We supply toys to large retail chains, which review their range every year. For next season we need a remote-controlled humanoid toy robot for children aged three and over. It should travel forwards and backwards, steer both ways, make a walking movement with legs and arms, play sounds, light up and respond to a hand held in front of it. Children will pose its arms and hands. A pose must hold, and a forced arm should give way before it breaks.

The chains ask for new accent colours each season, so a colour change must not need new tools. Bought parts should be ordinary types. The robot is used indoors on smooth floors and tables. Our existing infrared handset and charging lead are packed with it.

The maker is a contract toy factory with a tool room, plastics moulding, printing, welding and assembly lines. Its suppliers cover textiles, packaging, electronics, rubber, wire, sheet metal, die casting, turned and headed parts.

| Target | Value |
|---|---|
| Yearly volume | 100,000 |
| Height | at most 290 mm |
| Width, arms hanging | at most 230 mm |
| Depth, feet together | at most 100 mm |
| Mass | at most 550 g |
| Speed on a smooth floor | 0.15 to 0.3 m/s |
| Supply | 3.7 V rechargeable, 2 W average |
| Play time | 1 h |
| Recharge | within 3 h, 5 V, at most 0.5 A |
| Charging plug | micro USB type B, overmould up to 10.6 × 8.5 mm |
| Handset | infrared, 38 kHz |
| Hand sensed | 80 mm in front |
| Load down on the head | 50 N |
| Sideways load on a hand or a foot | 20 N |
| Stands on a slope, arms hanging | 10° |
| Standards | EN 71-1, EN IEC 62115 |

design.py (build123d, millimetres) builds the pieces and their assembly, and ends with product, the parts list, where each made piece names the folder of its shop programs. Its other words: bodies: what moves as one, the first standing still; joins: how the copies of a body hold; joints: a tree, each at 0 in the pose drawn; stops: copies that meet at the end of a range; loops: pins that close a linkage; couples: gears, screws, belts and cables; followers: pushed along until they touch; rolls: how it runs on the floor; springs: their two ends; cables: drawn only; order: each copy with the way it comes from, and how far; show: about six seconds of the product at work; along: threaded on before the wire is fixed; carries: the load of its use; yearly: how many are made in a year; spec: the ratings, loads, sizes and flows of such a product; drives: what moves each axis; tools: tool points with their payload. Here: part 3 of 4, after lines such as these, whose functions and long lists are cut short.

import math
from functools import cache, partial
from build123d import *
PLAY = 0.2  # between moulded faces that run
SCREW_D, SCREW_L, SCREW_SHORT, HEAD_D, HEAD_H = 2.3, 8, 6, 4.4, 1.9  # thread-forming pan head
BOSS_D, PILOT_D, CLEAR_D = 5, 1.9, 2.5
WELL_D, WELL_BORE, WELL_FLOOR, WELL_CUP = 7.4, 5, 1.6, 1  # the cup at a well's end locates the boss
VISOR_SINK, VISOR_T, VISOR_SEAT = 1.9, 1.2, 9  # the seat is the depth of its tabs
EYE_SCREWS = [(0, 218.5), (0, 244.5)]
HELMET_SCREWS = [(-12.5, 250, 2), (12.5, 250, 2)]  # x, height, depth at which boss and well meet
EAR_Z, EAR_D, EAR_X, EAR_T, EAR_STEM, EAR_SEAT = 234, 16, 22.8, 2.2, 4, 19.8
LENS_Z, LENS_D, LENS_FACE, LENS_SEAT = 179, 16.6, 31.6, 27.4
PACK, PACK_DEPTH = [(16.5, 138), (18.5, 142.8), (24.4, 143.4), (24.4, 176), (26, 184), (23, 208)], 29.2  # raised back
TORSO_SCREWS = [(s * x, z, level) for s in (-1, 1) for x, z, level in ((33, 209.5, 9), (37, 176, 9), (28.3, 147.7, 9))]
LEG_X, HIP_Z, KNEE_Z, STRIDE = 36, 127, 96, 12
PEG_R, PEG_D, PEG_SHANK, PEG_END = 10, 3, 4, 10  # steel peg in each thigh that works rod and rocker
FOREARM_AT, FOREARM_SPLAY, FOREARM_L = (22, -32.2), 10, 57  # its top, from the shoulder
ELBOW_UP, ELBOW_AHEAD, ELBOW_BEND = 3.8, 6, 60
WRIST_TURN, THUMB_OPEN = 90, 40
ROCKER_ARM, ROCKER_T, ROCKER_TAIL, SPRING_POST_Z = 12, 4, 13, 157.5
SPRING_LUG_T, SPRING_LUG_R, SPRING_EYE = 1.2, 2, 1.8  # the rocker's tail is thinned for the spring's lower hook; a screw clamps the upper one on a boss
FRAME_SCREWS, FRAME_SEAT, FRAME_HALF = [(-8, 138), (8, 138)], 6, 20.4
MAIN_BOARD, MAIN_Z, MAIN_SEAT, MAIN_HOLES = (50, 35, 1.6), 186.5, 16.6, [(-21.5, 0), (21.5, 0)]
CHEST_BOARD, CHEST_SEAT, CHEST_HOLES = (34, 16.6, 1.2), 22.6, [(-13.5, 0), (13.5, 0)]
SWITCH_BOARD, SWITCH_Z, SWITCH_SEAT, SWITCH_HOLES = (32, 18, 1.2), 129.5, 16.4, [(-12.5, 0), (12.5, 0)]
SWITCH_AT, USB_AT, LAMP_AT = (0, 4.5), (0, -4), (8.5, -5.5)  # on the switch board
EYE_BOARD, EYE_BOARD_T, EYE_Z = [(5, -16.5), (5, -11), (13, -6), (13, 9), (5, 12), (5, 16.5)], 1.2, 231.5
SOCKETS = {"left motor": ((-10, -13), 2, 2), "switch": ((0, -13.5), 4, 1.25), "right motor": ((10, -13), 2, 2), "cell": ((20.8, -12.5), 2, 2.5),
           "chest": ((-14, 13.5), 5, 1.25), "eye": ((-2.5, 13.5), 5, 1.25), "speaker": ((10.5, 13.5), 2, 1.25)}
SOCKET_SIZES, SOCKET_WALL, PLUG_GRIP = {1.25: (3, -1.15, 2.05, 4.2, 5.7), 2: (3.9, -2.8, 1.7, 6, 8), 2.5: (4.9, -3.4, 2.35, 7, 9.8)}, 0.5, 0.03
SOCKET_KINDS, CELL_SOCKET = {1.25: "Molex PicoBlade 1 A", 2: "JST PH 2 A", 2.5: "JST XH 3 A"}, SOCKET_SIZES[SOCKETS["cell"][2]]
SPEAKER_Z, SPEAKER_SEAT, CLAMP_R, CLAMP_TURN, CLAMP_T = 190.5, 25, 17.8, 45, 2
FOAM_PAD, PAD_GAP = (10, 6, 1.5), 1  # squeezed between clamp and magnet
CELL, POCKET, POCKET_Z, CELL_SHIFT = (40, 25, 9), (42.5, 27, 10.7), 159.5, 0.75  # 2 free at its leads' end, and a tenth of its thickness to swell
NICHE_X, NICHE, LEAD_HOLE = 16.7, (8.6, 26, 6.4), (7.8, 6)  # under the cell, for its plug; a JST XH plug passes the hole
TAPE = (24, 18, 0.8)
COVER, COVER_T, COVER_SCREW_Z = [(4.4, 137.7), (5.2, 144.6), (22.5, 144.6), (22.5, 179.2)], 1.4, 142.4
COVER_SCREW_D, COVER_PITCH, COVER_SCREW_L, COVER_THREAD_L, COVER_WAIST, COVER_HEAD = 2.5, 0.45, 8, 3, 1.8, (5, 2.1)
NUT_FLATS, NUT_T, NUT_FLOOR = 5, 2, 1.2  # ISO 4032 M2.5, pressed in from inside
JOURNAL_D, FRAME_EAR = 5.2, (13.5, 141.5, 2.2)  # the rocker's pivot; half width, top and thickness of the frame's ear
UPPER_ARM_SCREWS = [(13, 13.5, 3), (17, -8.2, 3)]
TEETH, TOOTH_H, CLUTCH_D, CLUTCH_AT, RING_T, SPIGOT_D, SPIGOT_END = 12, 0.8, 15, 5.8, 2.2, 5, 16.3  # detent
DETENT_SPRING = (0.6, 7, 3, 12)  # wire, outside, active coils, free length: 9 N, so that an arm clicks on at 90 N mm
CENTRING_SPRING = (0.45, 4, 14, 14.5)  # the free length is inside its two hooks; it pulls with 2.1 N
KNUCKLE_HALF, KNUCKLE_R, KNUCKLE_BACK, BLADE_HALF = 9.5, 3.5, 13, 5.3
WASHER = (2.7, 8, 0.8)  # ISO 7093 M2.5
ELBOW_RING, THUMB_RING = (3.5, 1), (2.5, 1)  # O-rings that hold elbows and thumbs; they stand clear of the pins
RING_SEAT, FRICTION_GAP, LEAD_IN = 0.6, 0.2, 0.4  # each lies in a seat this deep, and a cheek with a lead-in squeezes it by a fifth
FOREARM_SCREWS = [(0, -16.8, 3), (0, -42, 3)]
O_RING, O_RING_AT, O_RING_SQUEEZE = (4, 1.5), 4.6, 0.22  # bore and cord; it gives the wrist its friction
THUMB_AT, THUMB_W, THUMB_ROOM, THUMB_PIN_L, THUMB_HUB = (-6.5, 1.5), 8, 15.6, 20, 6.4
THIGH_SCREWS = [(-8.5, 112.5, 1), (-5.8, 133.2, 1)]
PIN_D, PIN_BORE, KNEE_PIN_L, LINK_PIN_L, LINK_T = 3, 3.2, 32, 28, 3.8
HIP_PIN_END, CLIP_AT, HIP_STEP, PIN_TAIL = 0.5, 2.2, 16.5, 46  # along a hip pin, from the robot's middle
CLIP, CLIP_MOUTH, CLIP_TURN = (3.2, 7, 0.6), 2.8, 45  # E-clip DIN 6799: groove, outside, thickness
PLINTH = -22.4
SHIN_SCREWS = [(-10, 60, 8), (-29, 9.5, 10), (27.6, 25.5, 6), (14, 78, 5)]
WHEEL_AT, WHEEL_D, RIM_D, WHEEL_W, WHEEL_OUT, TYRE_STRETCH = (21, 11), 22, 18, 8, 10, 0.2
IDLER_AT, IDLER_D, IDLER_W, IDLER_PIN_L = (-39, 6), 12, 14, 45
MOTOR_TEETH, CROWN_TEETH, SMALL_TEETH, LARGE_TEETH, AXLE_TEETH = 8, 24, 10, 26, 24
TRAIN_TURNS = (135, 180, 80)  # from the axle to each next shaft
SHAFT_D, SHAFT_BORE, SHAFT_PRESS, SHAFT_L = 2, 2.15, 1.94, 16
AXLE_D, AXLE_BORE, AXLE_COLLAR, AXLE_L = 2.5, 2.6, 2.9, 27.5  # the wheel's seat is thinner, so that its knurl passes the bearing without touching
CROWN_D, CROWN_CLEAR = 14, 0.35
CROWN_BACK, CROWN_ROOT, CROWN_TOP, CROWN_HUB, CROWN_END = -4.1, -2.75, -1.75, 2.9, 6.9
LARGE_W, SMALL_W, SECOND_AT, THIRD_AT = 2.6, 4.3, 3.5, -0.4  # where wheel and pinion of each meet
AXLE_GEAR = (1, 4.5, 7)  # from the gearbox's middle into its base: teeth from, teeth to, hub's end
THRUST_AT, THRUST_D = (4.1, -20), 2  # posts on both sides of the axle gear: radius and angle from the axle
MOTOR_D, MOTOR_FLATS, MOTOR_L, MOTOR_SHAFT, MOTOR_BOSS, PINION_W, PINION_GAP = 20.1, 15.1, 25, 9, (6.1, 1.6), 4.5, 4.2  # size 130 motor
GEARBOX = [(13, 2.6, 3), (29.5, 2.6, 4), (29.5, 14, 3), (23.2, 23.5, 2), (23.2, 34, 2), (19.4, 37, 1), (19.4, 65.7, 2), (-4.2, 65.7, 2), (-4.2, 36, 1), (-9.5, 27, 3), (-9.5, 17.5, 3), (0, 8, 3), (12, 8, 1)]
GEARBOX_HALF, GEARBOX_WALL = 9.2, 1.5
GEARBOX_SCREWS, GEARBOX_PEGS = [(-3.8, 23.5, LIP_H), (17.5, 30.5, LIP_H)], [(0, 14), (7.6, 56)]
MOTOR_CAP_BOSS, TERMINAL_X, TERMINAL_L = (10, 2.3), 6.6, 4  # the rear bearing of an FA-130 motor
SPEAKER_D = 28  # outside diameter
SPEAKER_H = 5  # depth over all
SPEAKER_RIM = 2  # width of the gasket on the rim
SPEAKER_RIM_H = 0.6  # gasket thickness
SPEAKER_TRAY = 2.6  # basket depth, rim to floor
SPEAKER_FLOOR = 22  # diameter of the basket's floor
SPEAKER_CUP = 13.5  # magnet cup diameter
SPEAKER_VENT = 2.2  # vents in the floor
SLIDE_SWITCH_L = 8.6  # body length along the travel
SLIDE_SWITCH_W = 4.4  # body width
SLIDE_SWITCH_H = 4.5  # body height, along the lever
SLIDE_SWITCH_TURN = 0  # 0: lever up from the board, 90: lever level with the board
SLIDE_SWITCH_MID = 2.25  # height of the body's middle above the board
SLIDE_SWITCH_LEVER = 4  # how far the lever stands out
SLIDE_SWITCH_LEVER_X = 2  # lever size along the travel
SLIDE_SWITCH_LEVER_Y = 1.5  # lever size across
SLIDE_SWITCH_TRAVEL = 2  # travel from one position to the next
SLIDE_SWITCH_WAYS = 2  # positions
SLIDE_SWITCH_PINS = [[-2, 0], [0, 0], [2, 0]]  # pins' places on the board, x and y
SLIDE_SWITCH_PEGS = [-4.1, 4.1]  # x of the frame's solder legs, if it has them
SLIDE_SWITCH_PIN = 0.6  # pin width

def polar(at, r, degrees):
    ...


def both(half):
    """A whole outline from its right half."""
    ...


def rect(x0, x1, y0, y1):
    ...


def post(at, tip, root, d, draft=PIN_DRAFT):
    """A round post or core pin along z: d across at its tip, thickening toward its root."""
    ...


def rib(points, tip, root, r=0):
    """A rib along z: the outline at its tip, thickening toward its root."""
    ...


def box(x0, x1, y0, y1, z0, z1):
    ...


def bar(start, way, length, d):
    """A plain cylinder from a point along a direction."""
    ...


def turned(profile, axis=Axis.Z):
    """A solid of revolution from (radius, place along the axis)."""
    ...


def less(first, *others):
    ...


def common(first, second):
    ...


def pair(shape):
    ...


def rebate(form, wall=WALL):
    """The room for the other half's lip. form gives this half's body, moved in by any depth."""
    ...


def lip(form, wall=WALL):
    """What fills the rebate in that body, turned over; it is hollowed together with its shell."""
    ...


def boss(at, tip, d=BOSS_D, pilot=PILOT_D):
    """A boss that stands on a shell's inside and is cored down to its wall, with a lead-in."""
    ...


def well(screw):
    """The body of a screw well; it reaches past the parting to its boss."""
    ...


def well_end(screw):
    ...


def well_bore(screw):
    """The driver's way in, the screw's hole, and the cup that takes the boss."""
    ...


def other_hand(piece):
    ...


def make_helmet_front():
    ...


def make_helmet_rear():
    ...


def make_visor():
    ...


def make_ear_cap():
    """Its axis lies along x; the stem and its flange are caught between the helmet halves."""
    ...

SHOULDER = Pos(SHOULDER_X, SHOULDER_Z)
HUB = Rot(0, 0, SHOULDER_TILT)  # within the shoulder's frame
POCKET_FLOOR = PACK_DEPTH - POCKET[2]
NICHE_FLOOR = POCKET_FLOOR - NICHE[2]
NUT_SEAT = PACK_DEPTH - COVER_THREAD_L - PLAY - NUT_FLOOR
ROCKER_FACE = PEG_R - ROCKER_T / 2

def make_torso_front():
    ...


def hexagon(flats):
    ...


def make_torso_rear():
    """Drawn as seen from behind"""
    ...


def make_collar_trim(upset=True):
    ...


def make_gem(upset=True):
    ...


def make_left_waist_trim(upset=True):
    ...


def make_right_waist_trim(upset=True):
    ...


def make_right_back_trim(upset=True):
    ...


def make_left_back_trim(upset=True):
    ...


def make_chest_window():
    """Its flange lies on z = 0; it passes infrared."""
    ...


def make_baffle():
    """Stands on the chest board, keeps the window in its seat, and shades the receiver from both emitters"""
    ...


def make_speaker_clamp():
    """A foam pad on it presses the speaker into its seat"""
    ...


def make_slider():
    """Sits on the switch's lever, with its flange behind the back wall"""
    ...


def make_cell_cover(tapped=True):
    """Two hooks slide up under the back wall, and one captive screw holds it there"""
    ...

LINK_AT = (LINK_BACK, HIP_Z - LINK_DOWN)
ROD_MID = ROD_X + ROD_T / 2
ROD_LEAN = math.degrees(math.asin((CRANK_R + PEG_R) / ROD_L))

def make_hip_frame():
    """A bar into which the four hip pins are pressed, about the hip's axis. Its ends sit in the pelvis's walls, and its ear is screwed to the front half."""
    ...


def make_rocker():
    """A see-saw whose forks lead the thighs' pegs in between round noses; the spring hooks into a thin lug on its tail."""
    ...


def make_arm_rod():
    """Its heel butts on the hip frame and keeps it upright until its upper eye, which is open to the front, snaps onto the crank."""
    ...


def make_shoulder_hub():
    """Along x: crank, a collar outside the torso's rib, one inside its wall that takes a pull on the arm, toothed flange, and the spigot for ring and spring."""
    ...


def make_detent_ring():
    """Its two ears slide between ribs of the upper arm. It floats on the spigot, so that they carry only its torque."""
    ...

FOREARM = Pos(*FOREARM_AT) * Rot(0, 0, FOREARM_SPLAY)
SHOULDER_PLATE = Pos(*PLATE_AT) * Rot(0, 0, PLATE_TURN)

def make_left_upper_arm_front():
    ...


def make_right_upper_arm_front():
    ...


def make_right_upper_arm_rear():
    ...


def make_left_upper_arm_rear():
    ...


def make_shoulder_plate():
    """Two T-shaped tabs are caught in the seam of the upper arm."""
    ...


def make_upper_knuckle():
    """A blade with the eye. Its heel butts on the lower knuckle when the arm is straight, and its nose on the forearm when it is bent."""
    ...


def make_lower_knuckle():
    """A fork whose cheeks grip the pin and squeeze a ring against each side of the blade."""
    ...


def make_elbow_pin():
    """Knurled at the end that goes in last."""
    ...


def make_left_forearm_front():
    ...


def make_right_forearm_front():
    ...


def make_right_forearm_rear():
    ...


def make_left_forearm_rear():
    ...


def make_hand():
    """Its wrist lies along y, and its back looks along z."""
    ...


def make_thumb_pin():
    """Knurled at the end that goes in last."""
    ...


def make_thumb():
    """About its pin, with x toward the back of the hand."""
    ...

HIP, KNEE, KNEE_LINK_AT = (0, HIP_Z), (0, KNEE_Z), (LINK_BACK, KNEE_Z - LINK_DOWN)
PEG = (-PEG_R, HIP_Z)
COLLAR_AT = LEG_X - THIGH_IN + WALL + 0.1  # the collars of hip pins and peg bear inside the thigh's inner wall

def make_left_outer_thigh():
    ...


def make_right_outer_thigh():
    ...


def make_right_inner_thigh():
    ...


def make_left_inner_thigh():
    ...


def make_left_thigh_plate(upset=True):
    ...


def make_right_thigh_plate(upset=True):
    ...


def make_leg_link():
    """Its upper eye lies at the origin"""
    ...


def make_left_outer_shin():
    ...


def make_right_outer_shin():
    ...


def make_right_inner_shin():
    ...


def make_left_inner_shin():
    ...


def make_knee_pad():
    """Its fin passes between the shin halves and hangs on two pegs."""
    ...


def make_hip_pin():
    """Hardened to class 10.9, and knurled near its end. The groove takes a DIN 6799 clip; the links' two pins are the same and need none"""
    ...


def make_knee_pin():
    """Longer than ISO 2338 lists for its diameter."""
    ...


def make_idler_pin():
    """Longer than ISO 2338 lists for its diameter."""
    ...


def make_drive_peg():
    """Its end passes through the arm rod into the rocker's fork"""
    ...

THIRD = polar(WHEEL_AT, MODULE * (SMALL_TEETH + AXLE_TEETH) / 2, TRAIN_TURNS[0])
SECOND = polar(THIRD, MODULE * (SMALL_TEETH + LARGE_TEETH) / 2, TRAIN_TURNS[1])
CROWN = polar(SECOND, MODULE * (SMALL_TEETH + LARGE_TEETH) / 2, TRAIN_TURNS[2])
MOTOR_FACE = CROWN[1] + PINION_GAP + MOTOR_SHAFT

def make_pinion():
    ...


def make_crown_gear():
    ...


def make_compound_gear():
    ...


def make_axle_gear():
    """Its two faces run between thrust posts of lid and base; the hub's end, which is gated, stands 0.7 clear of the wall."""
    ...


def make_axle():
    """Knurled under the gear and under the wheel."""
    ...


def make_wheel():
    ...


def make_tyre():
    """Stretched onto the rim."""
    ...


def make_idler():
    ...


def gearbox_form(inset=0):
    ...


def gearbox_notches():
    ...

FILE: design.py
def gearbox(lid):
    """It is greased before it is closed. The lid lies on the side of the crown gear's teeth.
    Bosses leave each gear PLAY along its shaft, but back the crown gear closely against the pinion's push."""
    wall = GEARBOX_HALF - GEARBOX_WALL
    ends = (CROWN_END, SECOND_AT + LARGE_W, THIRD_AT + LARGE_W) if lid else (0.05 - PLAY - CROWN_BACK, SMALL_W - SECOND_AT, SMALL_W - THIRD_AT)
    with BuildPart() as half:
        add([gearbox_form(), lip(gearbox_form, GEARBOX_WALL)] if lid else gearbox_form())
        inside = [post(at, end + PLAY, 12, 3.9) for at, end in zip((CROWN, SECOND, THIRD), ends)]
        if not lid:
            inside[1] = less(inside[1], post(CROWN, PLAY - CROWN_BACK + 0.3, 0, CROWN_D + 2 * CROWN_CLEAR))  # room for the crown gear's rim
        inside += [rib(rect(GEARBOX[7][0] + 0.5, GEARBOX[6][0] - 0.5, MOTOR_FACE - 1.4, MOTOR_FACE - 0.15), -2, 12)]  # the motor's seat
        inside += [well(screw) if lid else boss(screw, screw[2]) for screw in GEARBOX_SCREWS]
        inside += [rib(rect(x + min(reach, 0), x + max(reach, 0), y - 2.2, y + 2.2), -2, 12) for (x, y, _), reach in zip(GEARBOX_SCREWS, (-6, 6)) if lid]  # tie the wells to the wall
        thrust = post(polar(WHEEL_AT, *THRUST_AT), PLAY + (-AXLE_GEAR[0] if lid else AXLE_GEAR[1]), 12, THRUST_D)
        add(less(gearbox_form(GEARBOX_WALL), *inside, thrust), mode=Mode.SUBTRACT)
        add([Pos(*at) * turned([(0, wall + 1), (PIN_D / 2, wall + 1), (PIN_D / 2, GEARBOX_HALF + 2.6), (PIN_D / 2 - 0.4, GEARBOX_HALF + 3), (0, GEARBOX_HALF + 3)]) for at in GEARBOX_PEGS])
        if lid:
            add([*map(well_end, GEARBOX_SCREWS), common(thrust, box(0, 40, 0, 20, -5, 1))])
            add([*map(well_bore, GEARBOX_SCREWS)], mode=Mode.SUBTRACT)
        else:
            add(rebate(gearbox_form, GEARBOX_WALL), mode=Mode.SUBTRACT)
        add([post(at, -1, SHAFT_L / 2 + 0.15, SHAFT_D + 0.05, 0) for at in (CROWN, SECOND, THIRD)], mode=Mode.SUBTRACT)
        add([post(WHEEL_AT, 0, 12, AXLE_BORE, 0), *gearbox_notches()], mode=Mode.SUBTRACT)
    return half.part


def make_gearbox_lid():
    return gearbox(True)


def make_gearbox_base():
    return other_hand(gearbox(False))


# ---------------------------------------------------------------- springs and boards

RING_BACK = CLUTCH_AT + TOOTH_H + RING_T
CENTRING_SPAN = SPRING_POST_Z + SCREW_D / 2 - (HIP_Z + ROCKER_TAIL + SPRING_EYE / 2)  # inside its hooks, from the screw's shank to the lug's eye
CENTRING_FROM, CENTRING_TO = HIP_Z + ROCKER_TAIL + SPRING_LUG_R + 0.05, SPRING_POST_Z - BOSS_D / 2 - 0.05  # it is drawn between lug and boss


def spring(sizes, length):
    with BuildPart() as coil:
        with BuildSketch():
            Circle(sizes[1] / 2)
            Circle(sizes[1] / 2 - sizes[0], mode=Mode.SUBTRACT)
        extrude(amount=length)
    return coil.part


def make_detent_spring():
    return spring(DETENT_SPRING, SPIGOT_END - RING_BACK)


def make_centring_spring():
    return spring(CENTRING_SPRING, CENTRING_TO - CENTRING_FROM)


def board_outline(sizes):
    return rect(-sizes[0] / 2, sizes[0] / 2, -sizes[1] / 2, sizes[1] / 2)


EYE_HOLES = [(x, z - EYE_Z) for x, z in EYE_SCREWS]


def board(points, thickness, holes):
    with BuildPart() as bare:
        with BuildSketch():
            Polygon(*points, align=None)
            with Locations(*holes):
                Circle(CLEAR_D / 2, mode=Mode.SUBTRACT)
        extrude(amount=thickness)
    return bare.part


def make_main_board():
    return board(board_outline(MAIN_BOARD), MAIN_BOARD[2], MAIN_HOLES)


def make_chest_board():
    return board(board_outline(CHEST_BOARD), CHEST_BOARD[2], CHEST_HOLES)


def make_switch_board():
    with BuildPart() as bare:
        add(board(board_outline(SWITCH_BOARD), SWITCH_BOARD[2], SWITCH_HOLES))
        for places, d in ((SLIDE_SWITCH_PINS, 0.8), ([(x, 0) for x in SLIDE_SWITCH_PEGS], 1.5)):
            with Locations(*[(SWITCH_AT[0] + x, SWITCH_AT[1] + y) for x, y in places]):
                Cylinder(d / 2, 4 * SWITCH_BOARD[2], mode=Mode.SUBTRACT)
    return bare.part


def make_eye_board():
    return board(both(EYE_BOARD), EYE_BOARD_T, EYE_HOLES)


# ---------------------------------------------------------------- bought parts


def make_screw(length=SCREW_L):
    with BuildPart() as screw:
        add(turned([(0, -length), (0.25, -length), (SCREW_D / 2, 0.8 * SCREW_D - length), (SCREW_D / 2, 0), (HEAD_D / 2, 0), (HEAD_D / 2, HEAD_H), (0, HEAD_H)]))
        fillet(screw.edges().filter_by(GeomType.CIRCLE).group_by(Axis.Z)[-1], 0.9)
        with Locations((0, 0, HEAD_H)):
            for turn in (0, 90):
                Box(2.4, 0.55, 2.2, rotation=(0, 0, turn), mode=Mode.SUBTRACT)
    return screw.part


def make_cover_screw():
    """A cross-recessed pan head screw with a waist, after DIN 7964."""
    r, waist, tip, (head, high) = COVER_SCREW_D / 2, COVER_WAIST / 2, -COVER_SCREW_L, COVER_HEAD
    with BuildPart() as screw:
        add(turned([(0, tip), (waist, tip), (r, tip + 0.3), (r, tip + COVER_THREAD_L), (waist, tip + COVER_THREAD_L), (waist, 0), (head / 2, 0), (head / 2, high), (0, high)]))
        fillet(screw.edges().filter_by(GeomType.CIRCLE).group_by(Axis.Z)[-1], 1)
        with Locations((0, 0, high)):
            for turn in (0, 90):
                Box(2.8, 0.6, 2.6, rotation=(0, 0, turn), mode=Mode.SUBTRACT)
    return screw.part


def make_nut():
    with BuildPart() as nut:
        with BuildSketch():
            Polygon(*hexagon(NUT_FLATS), align=None)
            Circle(COVER_SCREW_D / 2, mode=Mode.SUBTRACT)
        extrude(amount=NUT_T)
    return nut.part


def make_dowel(d, length):
    """A plain pin with both ends chamfered, as ISO 2338 and ISO 8734."""
    with BuildPart() as pin:
        Cylinder(d / 2, length, align=(Align.CENTER, Align.CENTER, Align.MIN))
        chamfer(pin.edges().filter_by(GeomType.CIRCLE), d / 10)
    return pin.part


def make_washer(inside, outside, thick):
    with BuildPart() as washer:
        with BuildSketch():
            Circle(outside / 2)
            Circle(inside / 2, mode=Mode.SUBTRACT)
        extrude(amount=thick)
    return washer.part


def make_clip():
    """An E-clip, DIN 6799, open toward -x."""
    with BuildPart() as clip:
        with BuildSketch():
            Circle(CLIP[1] / 2)
            Circle(CLIP[0] / 2, mode=Mode.SUBTRACT)
            Rectangle(CLIP[1], CLIP_MOUTH, align=(Align.MAX, Align.CENTER), mode=Mode.SUBTRACT)
        extrude(amount=CLIP[2])
    return clip.part


def make_o_ring(inside, cord):
    with BuildPart() as ring:
        Torus((inside + cord) / 2, cord / 2)
    return ring.part


def make_motor():
    """Its front lies on z = 0, and its shaft points along z."""
    with BuildPart() as motor:
        for top, length, smaller in ((0, MOTOR_L - 5, 0), (5 - MOTOR_L, 5, 1)):  # steel can, plastic end cap
            with BuildSketch(Plane.XY.offset(top)):
                Circle((MOTOR_D - smaller) / 2)
                Rectangle(MOTOR_D + 1, MOTOR_FLATS - smaller, mode=Mode.INTERSECT)
            extrude(amount=-length)
        fillet(motor.faces().sort_by(Axis.Z)[-1].edges(), 0.9)
        add([post((0, 0), MOTOR_BOSS[1], 0, MOTOR_BOSS[0], 0), post((0, 0), -MOTOR_L - MOTOR_CAP_BOSS[1], -MOTOR_L, MOTOR_CAP_BOSS[0], 0)])
        add(pair(box(TERMINAL_X - 0.2, TERMINAL_X + 0.2, -1, 1, -MOTOR_L - TERMINAL_L, -MOTOR_L)))
        Cylinder(SHAFT_D / 2 + 0.02, 2 * MOTOR_BOSS[1] + 2, mode=Mode.SUBTRACT)
    return motor.part


def make_motor_shaft():
    with BuildPart() as shaft:
        add(post((0, 0), MOTOR_SHAFT, -MOTOR_BOSS[1] - 0.9, SHAFT_D, 0))
        chamfer(shaft.edges().group_by(Axis.Z)[-1], 0.2)
    return shaft.part


def make_capacitor():
    """A ceramic disc whose legs are soldered across the motor's terminals."""
    with BuildPart() as capacitor:
        add(bar((0, -0.9, -2.2), (0, 1, 0), 1.8, 4.6))
        add(bar((0.2 - TERMINAL_X, 0, -0.8), (1, 0, 0), 2 * TERMINAL_X - 0.4, 0.5))
    return capacitor.part


def make_cell():
    with BuildPart() as cell:
        Box(*CELL, align=(Align.CENTER, Align.CENTER, Align.MIN))
        fillet(cell.edges().filter_by(Axis.X), 2)
    return cell.part


def make_foam(sizes):
    with BuildPart() as foam:
        Box(*sizes, align=(Align.CENTER, Align.CENTER, Align.MIN))
    return foam.part


def plug_room(ways, pitch, z0, z1, grip=0):
    """The inside of a socket, with the keyway that lets its plug in one way round only."""
    beyond, low, high, tall, _ = SOCKET_SIZES[pitch]
    half = ((ways - 1) * pitch + beyond + grip) / 2 - SOCKET_WALL
    return [box(-half, half, low + SOCKET_WALL - grip / 2, high - SOCKET_WALL + grip / 2, z0, z1), box(-pitch / 2, pitch / 2, low, 0, max(z0, tall / 2), z1)]


def make_socket(ways, pitch):
    beyond, low, high, tall, _ = SOCKET_SIZES[pitch]
    with BuildPart() as socket:
        with Locations((0, (low + high) / 2)):
            Box((ways - 1) * pitch + beyond, high - low, tall, align=(Align.CENTER, Align.CENTER, Align.MIN))
        add(plug_room(ways, pitch, 2 * SOCKET_WALL, tall), mode=Mode.SUBTRACT)
    return socket.part


def make_plug(ways, pitch):
    beyond, low, high, tall, mated = SOCKET_SIZES[pitch]
    with BuildPart() as plug:
        add(plug_room(ways, pitch, 2 * SOCKET_WALL, mated, PLUG_GRIP))
        with Locations((0, (low + high) / 2, mated)):
            Box((ways - 1) * pitch + beyond, high - low, (mated - tall) / 2, align=(Align.CENTER, Align.CENTER, Align.MAX))
    return plug.part


def make_speaker_basket():
    a, b, g = SPEAKER_D / 2 - SPEAKER_RIM - 0.8, SPEAKER_FLOOR / 2, -SPEAKER_RIM_H
    with BuildPart() as basket:
        with BuildSketch(Plane.XZ):  # 0.5 mm sheet, pressed to a tray with a flat rim
            with BuildLine():
                Polyline((0, -SPEAKER_TRAY), (b, -SPEAKER_TRAY), (a, g), (SPEAKER_D / 2, g), (SPEAKER_D / 2, g - 0.5), (a + 0.5, g - 0.5), (b + 0.4, -SPEAKER_TRAY - 0.5), (0, -SPEAKER_TRAY - 0.5), close=True)
            make_face()
        revolve(axis=Axis.Z)
        with PolarLocations((SPEAKER_CUP + SPEAKER_FLOOR) / 4, 6):
            Cylinder(SPEAKER_VENT / 2, 100, mode=Mode.SUBTRACT)
        with Locations((0, 0, -SPEAKER_H)):
            Cylinder(SPEAKER_CUP / 2, SPEAKER_H - SPEAKER_TRAY, align=(Align.CENTER, Align.CENTER, Align.MIN))  # the magnet in its cup
        fillet(basket.edges().group_by(Axis.Z)[0], 0.5)
    return basket.part


def make_speaker_cone():
    a, g, c = SPEAKER_D / 2 - SPEAKER_RIM, -SPEAKER_RIM_H, SPEAKER_CUP * 0.36
    roll, low = 0.07 * SPEAKER_D, -SPEAKER_TRAY + 0.6
    with BuildPart() as cone:
        with BuildSketch(Plane.XZ):  # rim, roll, cone and dome: one curve drawn twice, 0.25 mm apart
            with BuildLine():
                for up in (0, 0.25):
                    Line((a - 0.02, g + up), (a - 0.8, g + up))
                    ThreePointArc((a - 0.8, g + up), (a - 0.8 - roll / 2, g + up + 0.1 * roll), (a - 0.8 - roll, g + up))
                    Line((a - 0.8 - roll, g + up), (c, low + up))
                    ThreePointArc((c, low + up), (c / 2, low + up + 0.19 * c), (0, low + up + 0.25 * c))
                Line((a - 0.02, g), (a - 0.02, g + 0.25))
                Line((0, low + 0.25 * c), (0, low + 0.25 * c + 0.25))
            make_face()
        revolve(axis=Axis.Z)
    return cone.part


def make_speaker_gasket():
    with BuildPart() as gasket:
        Cylinder(SPEAKER_D / 2, SPEAKER_RIM_H, align=(Align.CENTER, Align.CENTER, Align.MAX))
        Cylinder(SPEAKER_D / 2 - SPEAKER_RIM, SPEAKER_RIM_H, align=(Align.CENTER, Align.CENTER, Align.MAX), mode=Mode.SUBTRACT)
    return gasket.part


def make_speaker_terminals():
    wide = (SPEAKER_FLOOR - SPEAKER_CUP) / 2 - 0.6
    with BuildPart() as terminals:
        with Locations((0, -(SPEAKER_FLOOR + SPEAKER_CUP) / 4, -SPEAKER_TRAY - 0.5)):
            Box(SPEAKER_CUP * 0.38, wide, 0.6, align=(Align.CENTER, Align.CENTER, Align.MAX))
        with Locations((-SPEAKER_CUP * 0.1, -(SPEAKER_FLOOR + SPEAKER_CUP) / 4, -SPEAKER_TRAY - 1.1), (SPEAKER_CUP * 0.1, -(SPEAKER_FLOOR + SPEAKER_CUP) / 4, -SPEAKER_TRAY - 1.1)):
            Cylinder(min(wide, SPEAKER_CUP * 0.2) * 0.4, 0.2, align=(Align.CENTER, Align.CENTER, Align.MAX))  # solder
    return terminals.part


def make_slide_switch_body():
    run = SLIDE_SWITCH_TRAVEL * (SLIDE_SWITCH_WAYS - 1)
    with BuildPart() as body:
        with Locations(Location((0, 0, SLIDE_SWITCH_MID), (SLIDE_SWITCH_TURN, 0, 0))):
            Box(SLIDE_SWITCH_L - 0.4, SLIDE_SWITCH_W - 0.4, SLIDE_SWITCH_H)  # base
            with Locations((0, 0, 0.4)):
                Box(SLIDE_SWITCH_L, SLIDE_SWITCH_W, SLIDE_SWITCH_H - 0.8)  # steel frame folded round it
            with Locations((0, 0, SLIDE_SWITCH_H / 2)):
                Box(SLIDE_SWITCH_LEVER_X + run + 0.2, SLIDE_SWITCH_LEVER_Y + 0.2, 2, mode=Mode.SUBTRACT)
        with Locations(*[(x, y, -1.2) for x, y in SLIDE_SWITCH_PINS]):
            Box(SLIDE_SWITCH_PIN, 0.4, 4)
        for x in SLIDE_SWITCH_PEGS:
            with Locations((x, 0, -1)):
                Box(0.3, 1.1, 4)
    return body.part


def make_slide_switch_lever():
    with BuildPart() as lever:  # drawn at the -x end of its travel
        with Locations(Location((-SLIDE_SWITCH_TRAVEL * (SLIDE_SWITCH_WAYS - 1) / 2, 0, SLIDE_SWITCH_MID), (SLIDE_SWITCH_TURN, 0, 0))):
            with Locations((0, 0, SLIDE_SWITCH_H / 2 - 0.95)):
                Box(SLIDE_SWITCH_LEVER_X, SLIDE_SWITCH_LEVER_Y, SLIDE_SWITCH_LEVER + 0.95, align=(Align.CENTER, Align.CENTER, Align.MIN))
    return lever.part


# ---------------------------------------------------------------- places. Pairs are left, then right

SIDES = ("left", "right")
OVER = Rot(0, 180, 0)  # turns a half over, to the other side of the parting
FRONT = Location(Plane.XZ)
BACK = FRONT * OVER
ACROSS = Rot(0, -90, 0)  # lays a piece's z across a limb, with its x forward

ARMS = [FRONT * SHOULDER, BACK * SHOULDER]  # x outward
HUBS = [arm * HUB for arm in ARMS]
RINGS = [hub * Pos(CLUTCH_AT + TOOTH_H, 0) * ACROSS for hub in HUBS]
FOREARMS = [ARMS[0] * FOREARM, ARMS[1] * FOREARM * OVER]  # z forward
ELBOWS = [arm * Pos(0, ELBOW_UP, ELBOW_AHEAD) * ACROSS for arm in FOREARMS]
HAND_TURNS = (WRIST_TURN, 0)
HANDS = [arm * Pos(0, -FOREARM_L) * Rot(0, turn, 0) for arm, turn in zip(FOREARMS, HAND_TURNS)]
THUMBS = [hand * Pos(0, *THUMB_AT) * ACROSS for hand in HANDS]

PROFILE = Location(Plane.YZ)  # x to the rear, z to the robot's left
LEGS = [Pos(side * LEG_X, 0) * PROFILE for side in (1, -1)]
OUTWARD = [Location(), OVER]
INWARD = OUTWARD[::-1]
MOTORS = [leg * Pos(CROWN[0], MOTOR_FACE) * Rot(90, 0, 0) for leg in LEGS]

MAIN = BACK * Pos(0, MAIN_Z, -MAIN_SEAT)
CHEST = FRONT * Pos(0, LENS_Z, CHEST_SEAT - CHEST_BOARD[2])
EYES = FRONT * Pos(0, EYE_Z, VISOR_SEAT - EYE_BOARD_T)

PANEL = BACK * Pos(0, SWITCH_Z, SWITCH_SEAT - SWITCH_BOARD[2])
SLIDE = PANEL * Pos(*SWITCH_AT, SWITCH_BOARD[2])
SPEAKER = BACK * Pos(0, SPEAKER_Z, SPEAKER_SEAT)
CLAMP = SPEAKER * Pos(0, 0, -SPEAKER_H - PAD_GAP) * Rot(0, 0, -CLAMP_TURN)
IN_LINE = BACK * Pos(NICHE_X, POCKET_Z + CELL_SOCKET[4] / 2, NICHE_FLOOR - CELL_SOCKET[1]) * Rot(90, 0, 0)  # the socket for the cell's own plug
PIVOT = FRONT * Pos(0, HIP_Z, ROCKER_FACE - PLAY) * OVER


def meshed(turn, teeth, toward, other_teeth):
    """How far a gear is turned to mesh with the one that it lies toward from."""
    return toward + 180 + (180 - (turn - toward) * teeth) / other_teeth


THIRD_TURN = meshed(0, AXLE_TEETH, TRAIN_TURNS[0], SMALL_TEETH)
SECOND_TURN = meshed(THIRD_TURN, LARGE_TEETH, TRAIN_TURNS[1], SMALL_TEETH)
CROWN_TURN = meshed(SECOND_TURN, LARGE_TEETH, TRAIN_TURNS[2], SMALL_TEETH)
PINION_TURN = 270 + (180 - (CROWN_TURN - 90) * CROWN_TEETH) / MOTOR_TEETH


CONNECTORS = {"Two-way": (2, 1.25), "Four-way": (4, 1.25), "Five-way": (5, 1.25), "Motor": (2, 2), "Cell": (2, 2.5)}


def connectors(name):
    return [MAIN * Pos(*at, MAIN_BOARD[2]) for at, *kind in SOCKETS.values() if tuple(kind) == CONNECTORS[name]]


def on_pin(at, along):
    """The places, left and right, on an axis across the hips, this far from the robot's middle."""
    return [PROFILE * Pos(*at) * way * Pos(0, 0, along) for way in OUTWARD]


def in_wells(frame, screws, mirrored=False):
    return [frame * Pos(-x if mirrored else x, y, WELL_FLOOR - level) for x, y, level in screws]


def under(frame, holes):
    return [frame * Pos(*hole) * OVER for hole in holes]


SCREWS = {
    "helmet": in_wells(BACK, HELMET_SCREWS),
    "eye board": under(EYES, EYE_HOLES),
    "torso": in_wells(BACK, TORSO_SCREWS),
    "main board": [MAIN * Pos(*hole, MAIN_BOARD[2]) for hole in MAIN_HOLES],
    "frame": under(FRONT * Pos(0, 0, FRAME_SEAT - FRAME_EAR[2]), FRAME_SCREWS),
    "rocker": [PIVOT * Pos(0, 0, WASHER[2])],
    "clamp": under(CLAMP * Pos(0, 0, -CLAMP_T), [(-CLAMP_R, 0), (CLAMP_R, 0)]),
}
for k, side in enumerate(SIDES):
    SCREWS |= {
        f"{side} hub": [HUBS[k] * Pos(SPIGOT_END + WASHER[2], 0) * Rot(0, 90, 0)],
        f"{side} upper arm": in_wells(ARMS[k] * INWARD[k], UPPER_ARM_SCREWS, k == 0),
        f"{side} forearm": in_wells(FOREARMS[k] * OVER, FOREARM_SCREWS),
        f"{side} thigh": in_wells(LEGS[k] * INWARD[k], THIGH_SCREWS, k == 0),
        f"{side} shin": in_wells(LEGS[k] * INWARD[k], SHIN_SCREWS, k == 0),
    }
SHORT_SCREWS = {
    "chest board": under(CHEST, CHEST_HOLES),
    "switch board": under(PANEL, SWITCH_HOLES),
    "spring": under(FRONT * Pos(0, 0, PEG_R - CENTRING_SPRING[0] / 2), [(0, SPRING_POST_Z)]),
    **{f"{side} gearbox": in_wells(leg, GEARBOX_SCREWS) for side, leg in zip(SIDES, LEGS)},
}

if __name__ == "__main__":
    screw, short_screw, washer, ear_cap, compound_gear = make_screw(), make_screw(SCREW_SHORT), make_washer(*WASHER), make_ear_cap(), make_compound_gear()
    hub, ring, detent_spring, plate, rod = make_shoulder_hub(), make_detent_ring(), make_detent_spring(), make_shoulder_plate(), make_arm_rod()
    upper_knuckle, lower_knuckle, hand, thumb, thumb_pin = make_upper_knuckle(), make_lower_knuckle(), make_hand(), make_thumb(), make_thumb_pin()
    link, hip_pin, knee_pad, knee_pin, link_pin = make_leg_link(), make_hip_pin(), make_knee_pad(), make_knee_pin(), make_dowel(PIN_D, LINK_PIN_L)
    lid, base, motor, motor_shaft, capacitor, pinion = make_gearbox_lid(), make_gearbox_base(), make_motor(), make_motor_shaft(), make_capacitor(), make_pinion()
    crown_gear, axle_gear, gear_shaft, axle, wheel, tyre = make_crown_gear(), make_axle_gear(), make_dowel(SHAFT_D, SHAFT_L), make_axle(), make_wheel(), make_tyre()
    idler, idler_pin, drive_peg, clip, elbow_pin = make_idler(), make_idler_pin(), make_drive_peg(), make_clip(), make_elbow_pin()
    assembly = Compound(children=[
        FRONT * make_torso_front(),  # Torso front-1
        BACK * make_torso_rear(),  # Torso rear-1
        FRONT * make_collar_trim(),  # Collar trim-1
        FRONT * make_gem(),  # Gem-1
        FRONT * make_left_waist_trim(),  # Left waist trim-1
        FRONT * make_right_waist_trim(),  # Right waist trim-1
        BACK * make_left_back_trim(),  # Left back trim-1
        BACK * make_right_back_trim(),  # Right back trim-1
        FRONT * Pos(0, LENS_Z, LENS_SEAT - 1) * make_chest_window(),  # Chest window-1
        FRONT * Pos(0, LENS_Z, CHEST_SEAT) * make_baffle(),  # Baffle-1
        CHEST * make_chest_board(),  # Chest board-1
        MAIN * make_main_board(),  # Main board-1
        *[place * make_socket(*CONNECTORS["Two-way"]) for place in connectors("Two-way")],  # Two-way socket
        *[place * make_plug(*CONNECTORS["Two-way"]) for place in connectors("Two-way")],  # Two-way plug
        *[place * make_socket(*CONNECTORS["Four-way"]) for place in connectors("Four-way")],  # Four-way socket
        *[place * make_plug(*CONNECTORS["Four-way"]) for place in connectors("Four-way")],  # Four-way plug
        *[place * make_socket(*CONNECTORS["Five-way"]) for place in connectors("Five-way")],  # Five-way socket
        *[place * make_plug(*CONNECTORS["Five-way"]) for place in connectors("Five-way")],  # Five-way plug
        *[place * make_socket(*CONNECTORS["Motor"]) for place in connectors("Motor")],  # Motor socket
        *[place * make_plug(*CONNECTORS["Motor"]) for place in connectors("Motor")],  # Motor plug
        *[place * make_socket(*CONNECTORS["Cell"]) for place in connectors("Cell")],  # Cell socket
        *[place * make_plug(*CONNECTORS["Cell"]) for place in connectors("Cell")],  # Cell plug
        IN_LINE * make_socket(*CONNECTORS["Cell"]),  # In-line socket-1
        IN_LINE * make_plug(*CONNECTORS["Cell"]),  # In-line plug-1
        PANEL * make_switch_board(),  # Switch board-1
        SLIDE * make_slide_switch_body(),  # Switch-1
        SLIDE * make_slide_switch_lever(),  # Switch lever-1
        SLIDE * Pos(-SLIDE_SWITCH_TRAVEL / 2, 0, SLIDE_SWITCH_H + PLAY) * make_slider(),  # Slider-1
        SPEAKER * make_speaker_basket(),  # Speaker-1
        SPEAKER * make_speaker_cone(),  # Speaker cone-1
        SPEAKER * make_speaker_gasket(),  # Speaker gasket-1
        SPEAKER * make_speaker_terminals(),  # Speaker terminals-1
        CLAMP * make_speaker_clamp(),  # Speaker clamp-1
        CLAMP * make_foam(FOAM_PAD),  # Foam pad-1
        BACK * Pos(-CELL_SHIFT, POCKET_Z, POCKET_FLOOR) * make_foam(TAPE),  # Foam tape-1
        BACK * Pos(-CELL_SHIFT, POCKET_Z, POCKET_FLOOR + TAPE[2]) * make_cell(),  # Cell-1
        BACK * Pos(0, 0, PACK_DEPTH) * make_cell_cover(),  # Cell cover-1
        BACK * Pos(0, COVER_SCREW_Z, PACK_DEPTH + COVER_T) * make_cover_screw(),  # Cover screw-1
        BACK * Pos(0, COVER_SCREW_Z, NUT_SEAT - NUT_T) * make_nut(),  # Cover nut-1
        FRONT * make_helmet_front(),  # Helmet front-1
        BACK * make_helmet_rear(),  # Helmet rear-1
        FRONT * make_visor(),  # Visor-1
        EYES * make_eye_board(),  # Eye board-1
        *[side * Pos(EAR_X, EAR_Z) * ear_cap for side in (FRONT, BACK)],  # Ear cap
        PROFILE * Pos(*HIP) * make_hip_frame(),  # Hip frame-1
        FRONT * Pos(0, HIP_Z, ROCKER_FACE) * make_rocker(),  # Rocker-1
        Pos(0, -PEG_R, CENTRING_FROM) * make_centring_spring(),  # Centring spring-1
        *[PROFILE * Pos(*PEG, side * ROD_MID) * Rot(0, 0, -ROD_LEAN) * rod for side in (1, -1)],  # Arm rod
        *[place * Rot(turn, 0, 0) * hub for place, turn in zip(HUBS, (-90, 90))],  # Shoulder hub
        *[place * ring for place in RINGS],  # Detent ring
        *[place * Pos(RING_BACK, 0) * Rot(0, 90, 0) * detent_spring for place in HUBS],  # Detent spring
        *[place * washer for place in (*[hub_place * Pos(SPIGOT_END, 0) * Rot(0, 90, 0) for hub_place in HUBS], PIVOT)],  # Washer
        ARMS[0] * make_left_upper_arm_front(),  # Left upper arm front-1
        ARMS[0] * OVER * make_left_upper_arm_rear(),  # Left upper arm rear-1
        ARMS[1] * OVER * make_right_upper_arm_front(),  # Right upper arm front-1
        ARMS[1] * make_right_upper_arm_rear(),  # Right upper arm rear-1
        *[arm * SHOULDER_PLATE * plate for arm in ARMS],  # Shoulder plate
        *[elbow * upper_knuckle for elbow in ELBOWS],  # Upper knuckle
        *[elbow * lower_knuckle for elbow in ELBOWS],  # Lower knuckle
        *[elbow * Pos(0, 0, way * (BLADE_HALF + (FRICTION_GAP - RING_SEAT) / 2)) * make_o_ring(*ELBOW_RING) for way in (1, -1) for elbow in ELBOWS],  # Elbow ring
        *[elbow * Pos(0, 0, -KNUCKLE_HALF) * elbow_pin for elbow in ELBOWS],  # Elbow pin
        FOREARMS[0] * make_left_forearm_front(),  # Left forearm front-1
        FOREARMS[0] * OVER * make_left_forearm_rear(),  # Left forearm rear-1
        FOREARMS[1] * make_right_forearm_front(),  # Right forearm front-1
        FOREARMS[1] * OVER * make_right_forearm_rear(),  # Right forearm rear-1
        *[place * hand for place in HANDS],  # Hand
        *[place * Pos(0, O_RING_AT) * Rot(90, 0, 0) * make_o_ring(*O_RING) for place in HANDS],  # Wrist ring
        *[place * Pos(0, 0, FRICTION_GAP / 2) * thumb for place in THUMBS],  # Thumb
        *[place * Pos(0, 0, (FRICTION_GAP + RING_SEAT - THUMB_ROOM) / 2) * make_o_ring(*THUMB_RING) for place in THUMBS],  # Thumb ring
        *[place * Pos(0, 0, -THUMB_PIN_L / 2) * thumb_pin for place in THUMBS],  # Thumb pin
        LEGS[0] * make_left_outer_thigh(),  # Left outer thigh-1
        LEGS[0] * OVER * make_left_inner_thigh(),  # Left inner thigh-1
        LEGS[1] * OVER * make_right_outer_thigh(),  # Right outer thigh-1
        LEGS[1] * make_right_inner_thigh(),  # Right inner thigh-1
        LEGS[0] * make_left_thigh_plate(),  # Left thigh plate-1
        LEGS[1] * OVER * make_right_thigh_plate(),  # Right thigh plate-1
        *[leg * Pos(*LINK_AT) * link for leg in LEGS],  # Leg link
        *[place * hip_pin for at in (HIP, LINK_AT) for place in on_pin(at, COLLAR_AT)],  # Hip pin
        *[place * drive_peg for place in on_pin(PEG, COLLAR_AT)],  # Drive peg
        *[PROFILE * Pos(*HIP, side * (CLIP_AT + CLIP[2] / 2) - CLIP[2] / 2) * Rot(0, 0, CLIP_TURN) * clip for side in (1, -1)],  # Clip
        LEGS[0] * make_left_outer_shin(),  # Left outer shin-1
        LEGS[0] * OVER * make_left_inner_shin(),  # Left inner shin-1
        LEGS[1] * OVER * make_right_outer_shin(),  # Right outer shin-1
        LEGS[1] * make_right_inner_shin(),  # Right inner shin-1
        *[Pos(side * LEG_X, PLINTH) * FRONT * knee_pad for side in (1, -1)],  # Knee pad
        *[leg * Pos(*KNEE, -KNEE_PIN_L / 2) * knee_pin for leg in LEGS],  # Knee pin
        *[leg * Pos(*KNEE_LINK_AT, -LINK_PIN_L / 2) * link_pin for leg in LEGS],  # Link pin
        *[leg * lid for leg in LEGS],  # Gearbox lid
        *[leg * OVER * base for leg in LEGS],  # Gearbox base
        *[place * motor for place in MOTORS],  # Motor
        *[place * motor_shaft for place in MOTORS],  # Motor shaft
        *[place * Pos(0, 0, 1.3 - MOTOR_L - TERMINAL_L) * capacitor for place in MOTORS],  # Capacitor
        *[place * Pos(0, 0, MOTOR_SHAFT - PINION_W) * Rot(0, 0, PINION_TURN) * pinion for place in MOTORS],  # Pinion
        *[leg * Pos(*CROWN) * Rot(0, 0, CROWN_TURN) * crown_gear for leg in LEGS],  # Crown gear
        *[leg * place * compound_gear for place in (Pos(*SECOND, SECOND_AT) * Rot(0, 0, SECOND_TURN), Pos(*THIRD, THIRD_AT) * Rot(0, 0, THIRD_TURN)) for leg in LEGS],  # Compound gear
        *[leg * Pos(*at, -SHAFT_L / 2) * gear_shaft for at in (CROWN, SECOND, THIRD) for leg in LEGS],  # Gear shaft
        *[leg * Pos(*WHEEL_AT) * Rot(180, 0, 0) * axle_gear for leg in LEGS],  # Axle gear
        *[leg * Pos(*WHEEL_AT) * way * axle for leg, way in zip(LEGS, OUTWARD)],  # Axle
        *[leg * Pos(*WHEEL_AT) * way * Pos(0, 0, WHEEL_OUT) * wheel for leg, way in zip(LEGS, OUTWARD)],  # Wheel
        *[leg * Pos(*WHEEL_AT) * way * Pos(0, 0, WHEEL_OUT + (WHEEL_W + 1) / 2) * tyre for leg, way in zip(LEGS, OUTWARD)],  # Tyre
        *[leg * Pos(*IDLER_AT) * idler for leg in LEGS],  # Idler
        *[leg * Pos(*IDLER_AT, -IDLER_PIN_L / 2) * idler_pin for leg in LEGS],  # Idler pin
        *[place * screw for places in SCREWS.values() for place in places],  # Screw
        *[place * short_screw for places in SHORT_SCREWS.values() for place in places],  # Short screw
    ])


# ---------------------------------------------------------------- product


def spot(frame, x=0, y=0, z=0):
    return [round(v, 3) for v in (frame * Pos(x, y, z)).position]


def heading(frame, x=0, y=0, z=0):
    return [round(v, 5) for v in (frame * Pos(x, y, z)).position - frame.position]


def screws(use):
    name, table = ("Screw", SCREWS) if use in SCREWS else ("Short screw", SHORT_SCREWS)
    return [f"{name}-{k + 1}" for k, key in enumerate(key for key, places in table.items() for _ in places) if key == use]


def made(material, finish, *names, **more):
    return {name: {"folder": name.lower().replace(" ", "_"), "material": material, "finish": finish, **more} for name in names}


def handed(*names):
    return [f"{side.title()} {name}" for name in names for side in SIDES]


def hinge(name, on, moves, at, axis, **more):
    return {"name": name, "type": "hinge", "on": on, "moves": moves, "at": at, "axis": axis, **more}


def put(copies, way=None, travel=40, **more):
    return {"put": [copies] if isinstance(copies, str) else copies, **({"from": way, "travel": travel} if way else {}), **more}


WHITE, BLUE, DARK, SMOKED = "white plastic", "#1c2c9c plastic", "#1b1b1e plastic", "#08080a plastic"
X, Y, Z, MINUS_X, MINUS_Y = [1, 0, 0], [0, 1, 0], [0, 0, 1], [-1, 0, 0], [0, -1, 0]
MOTOR_NAME, SWITCH_NAME = "small brushed DC motor 130, 3.7 V, 13000 rpm", "slide switch SPDT, 8.6 x 4.4, 2 mm travel, lever 4"
SPEAKER_NAME = "small loudspeaker 28 x 5, 8 ohm, 0.5 W"
RATIO = CROWN_TEETH / MOTOR_TEETH * (LARGE_TEETH / SMALL_TEETH) ** 2 * AXLE_TEETH / SMALL_TEETH
EFFICIENCY, MOTOR_RPM, MOTOR_TORQUE, MOTOR_STALL = 0.65, 7200, 0.0007, 0.0022  # rpm at the 3.2 V to which the controller holds the motors; N m; cell, fuses, bridge and wires leave a stalled motor 1.2 A of its 1.9

pieces = {
    **made("ABS", WHITE, "Torso front", "Torso rear", "Helmet front", "Helmet rear", "Cell cover", "Speaker clamp", "Hand", "Thumb",
           *handed("upper arm front", "upper arm rear", "forearm front", "forearm rear", "outer thigh", "inner thigh", "outer shin", "inner shin")),
    **made("ABS", BLUE, "Collar trim", "Gem", *handed("waist trim", "back trim", "thigh plate"), set=True),
    **made("ABS", BLUE, "Ear cap", "Shoulder plate", "Knee pad", "Slider"),
    **made("ABS", DARK, "Upper knuckle", "Lower knuckle", "Baffle", "Hip frame", "Gearbox lid", "Gearbox base", "Wheel"),
    **made("PC", SMOKED, "Visor", "Chest window"),
    **made("acetal (POM)", "#ece8dc plastic", "Rocker", "Arm rod", "Shoulder hub", "Detent ring", "Pinion", "Crown gear", "Compound gear", "Axle gear"),
    **made("acetal (POM)", DARK, "Leg link", "Idler"),
    **made("TPE", "black rubber", "Tyre"),
    **made("cold-heading steel C10C", "zinc steel", "Drive peg", "Axle", "Elbow pin", "Thumb pin", "Knee pin", "Idler pin"),
    **made("bolt steel 23MnB4", "zinc steel", "Hip pin"),
    **made("spring steel", "steel", "Detent spring", "Centring spring"),
    **made("FR4", "green", "Main board", "Chest board", "Eye board", "Switch board"),
    "Screw": {"bought": f"TAPPING {SCREW_D}x{SCREW_L}"},
    "Short screw": {"bought": f"TAPPING {SCREW_D}x{SCREW_SHORT}"},
    "Cover screw": {"bought": f"captive pan head screw M{COVER_SCREW_D} x {COVER_SCREW_L} with waisted shank, DIN 7964", "material": "steel", "finish": "zinc steel", "grams": 0.45,
                    "threads": [{"male": True, "d": COVER_SCREW_D, "pitch": COVER_PITCH, "from": [0, 0, COVER_THREAD_L - COVER_SCREW_L], "to": [0, 0, -COVER_SCREW_L]}]},
    "Cover nut": {"bought": f"ISO4032 M{COVER_SCREW_D}"},
    "Washer": {"bought": "large washer ISO 7093 M2.5", "material": "steel", "finish": "zinc steel", "grams": 0.28},
    "Clip": {"bought": f"DIN6799 {CLIP[0]}"},
    **{name: {"bought": f"ORING {inside}x{cord}"} for name, (inside, cord) in (("Elbow ring", ELBOW_RING), ("Wrist ring", O_RING), ("Thumb ring", THUMB_RING))},
    "Link pin": {"bought": f"hardened dowel pin {PIN_D} m6 x {LINK_PIN_L}, steel, ISO 8734", "material": "hardened steel", "finish": "steel", "grams": 1.55},
    "Gear shaft": {"bought": f"ISO2338 {SHAFT_D}x{SHAFT_L}"},
    "Motor": {"bought": MOTOR_NAME, "material": "steel", "finish": "zinc steel", "grams": 16.6},
    "Motor shaft": {"bought": MOTOR_NAME, "material": "steel", "finish": "steel", "grams": 0.27},
    "Capacitor": {"bought": "ceramic disc capacitor 100 nF 50 V", "material": "ceramic on tinned copper wire", "finish": "#c8742c plastic", "grams": 0.15},
    "Cell": {"bought": "high-rate lithium polymer pouch cell 902540, 3.7 V, 720 mAh, 4 A, with protection board and its own thermistor cut-off, two leads", "material": "cell in aluminium foil", "finish": "aluminium", "grams": 18},
    "Foam tape": {"bought": "double-sided foam tape 24 x 18 x 0.8", "material": "foam", "finish": "grey", "grams": 0.05},
    "Foam pad": {"bought": "self-adhesive foam pad 10 x 6 x 1.5", "material": "foam", "finish": "grey", "grams": 0.01},
    "Speaker": {"bought": SPEAKER_NAME, "material": "zinc steel", "finish": "zinc steel", "grams": 5.2},
    "Speaker cone": {"bought": SPEAKER_NAME, "material": "paper or polyester film", "finish": "black", "grams": 0.16, "flexible": True},
    "Speaker gasket": {"bought": SPEAKER_NAME, "material": "grey board", "finish": "grey", "grams": 0.08},
    "Speaker terminals": {"bought": SPEAKER_NAME, "material": "epoxy board with solder pads", "finish": "green", "grams": 0.03},
    **{f"{name} {part}": {"bought": f"{SOCKET_KINDS[pitch]} {part}, {ways} ways, pitch {pitch}", "material": "PA66 with tinned contacts", "finish": "#ece8dc plastic", "grams": round(0.04 * ways * pitch, 2)}
       for name, (ways, pitch) in (CONNECTORS | {"In-line": CONNECTORS["Cell"]}).items() for part in ("socket", "plug")},
    "Switch": {"bought": SWITCH_NAME, "material": "zinc steel", "finish": "zinc steel", "grams": 0.37},
    "Switch lever": {"bought": SWITCH_NAME, "material": "pom", "finish": "black plastic", "grams": 0.04},
}

bodies = {"torso": ["Torso front-1"], "rocker": ["Rocker-1"], "slider": ["Slider-1", "Switch lever-1"]}
joins = [[f"{trim}-1", "Torso front-1", "stake"] for trim in ("Collar trim", "Gem", *handed("waist trim"))] + [[f"{trim}-1", "Torso rear-1", "stake"] for trim in handed("back trim")]
joins += [["Switch-1", "Switch board-1", "solder"], ["Foam tape-1", "Torso rear-1", "glue"], ["Cell-1", "Foam tape-1", "glue"], ["Foam pad-1", "Speaker clamp-1", "glue"], ["Cover nut-1", "Torso rear-1", "press"]]
sockets, plugs = ([f"{name} {part}-{k + 1}" for name in CONNECTORS for k in range(len(connectors(name)))] for part in ("socket", "plug"))
joins += [[socket, "Main board-1", "solder"] for socket in sockets]
joins += [[plug, socket, "press"] for plug, socket in (*zip(plugs, sockets), ("In-line plug-1", "In-line socket-1"))]  # a friction lock that fingers undo
joints = [hinge("rocker", "torso", "rocker", [0, -PEG_R, HIP_Z], Y),
          {"name": "power switch", "type": "slide", "on": "torso", "moves": "slider", "at": spot(SLIDE, z=SLIDE_SWITCH_H), "axis": MINUS_X, "range": [0, SLIDE_SWITCH_TRAVEL]}]
stops, loops, couples, followers, drives, tools, order = [], [], [], [], [], [], []
springs = [{"copy": "Centring spring-1", "from": ["torso", [0, -PEG_R, CENTRING_TO]], "to": ["rocker", [0, -PEG_R, CENTRING_FROM]]}]
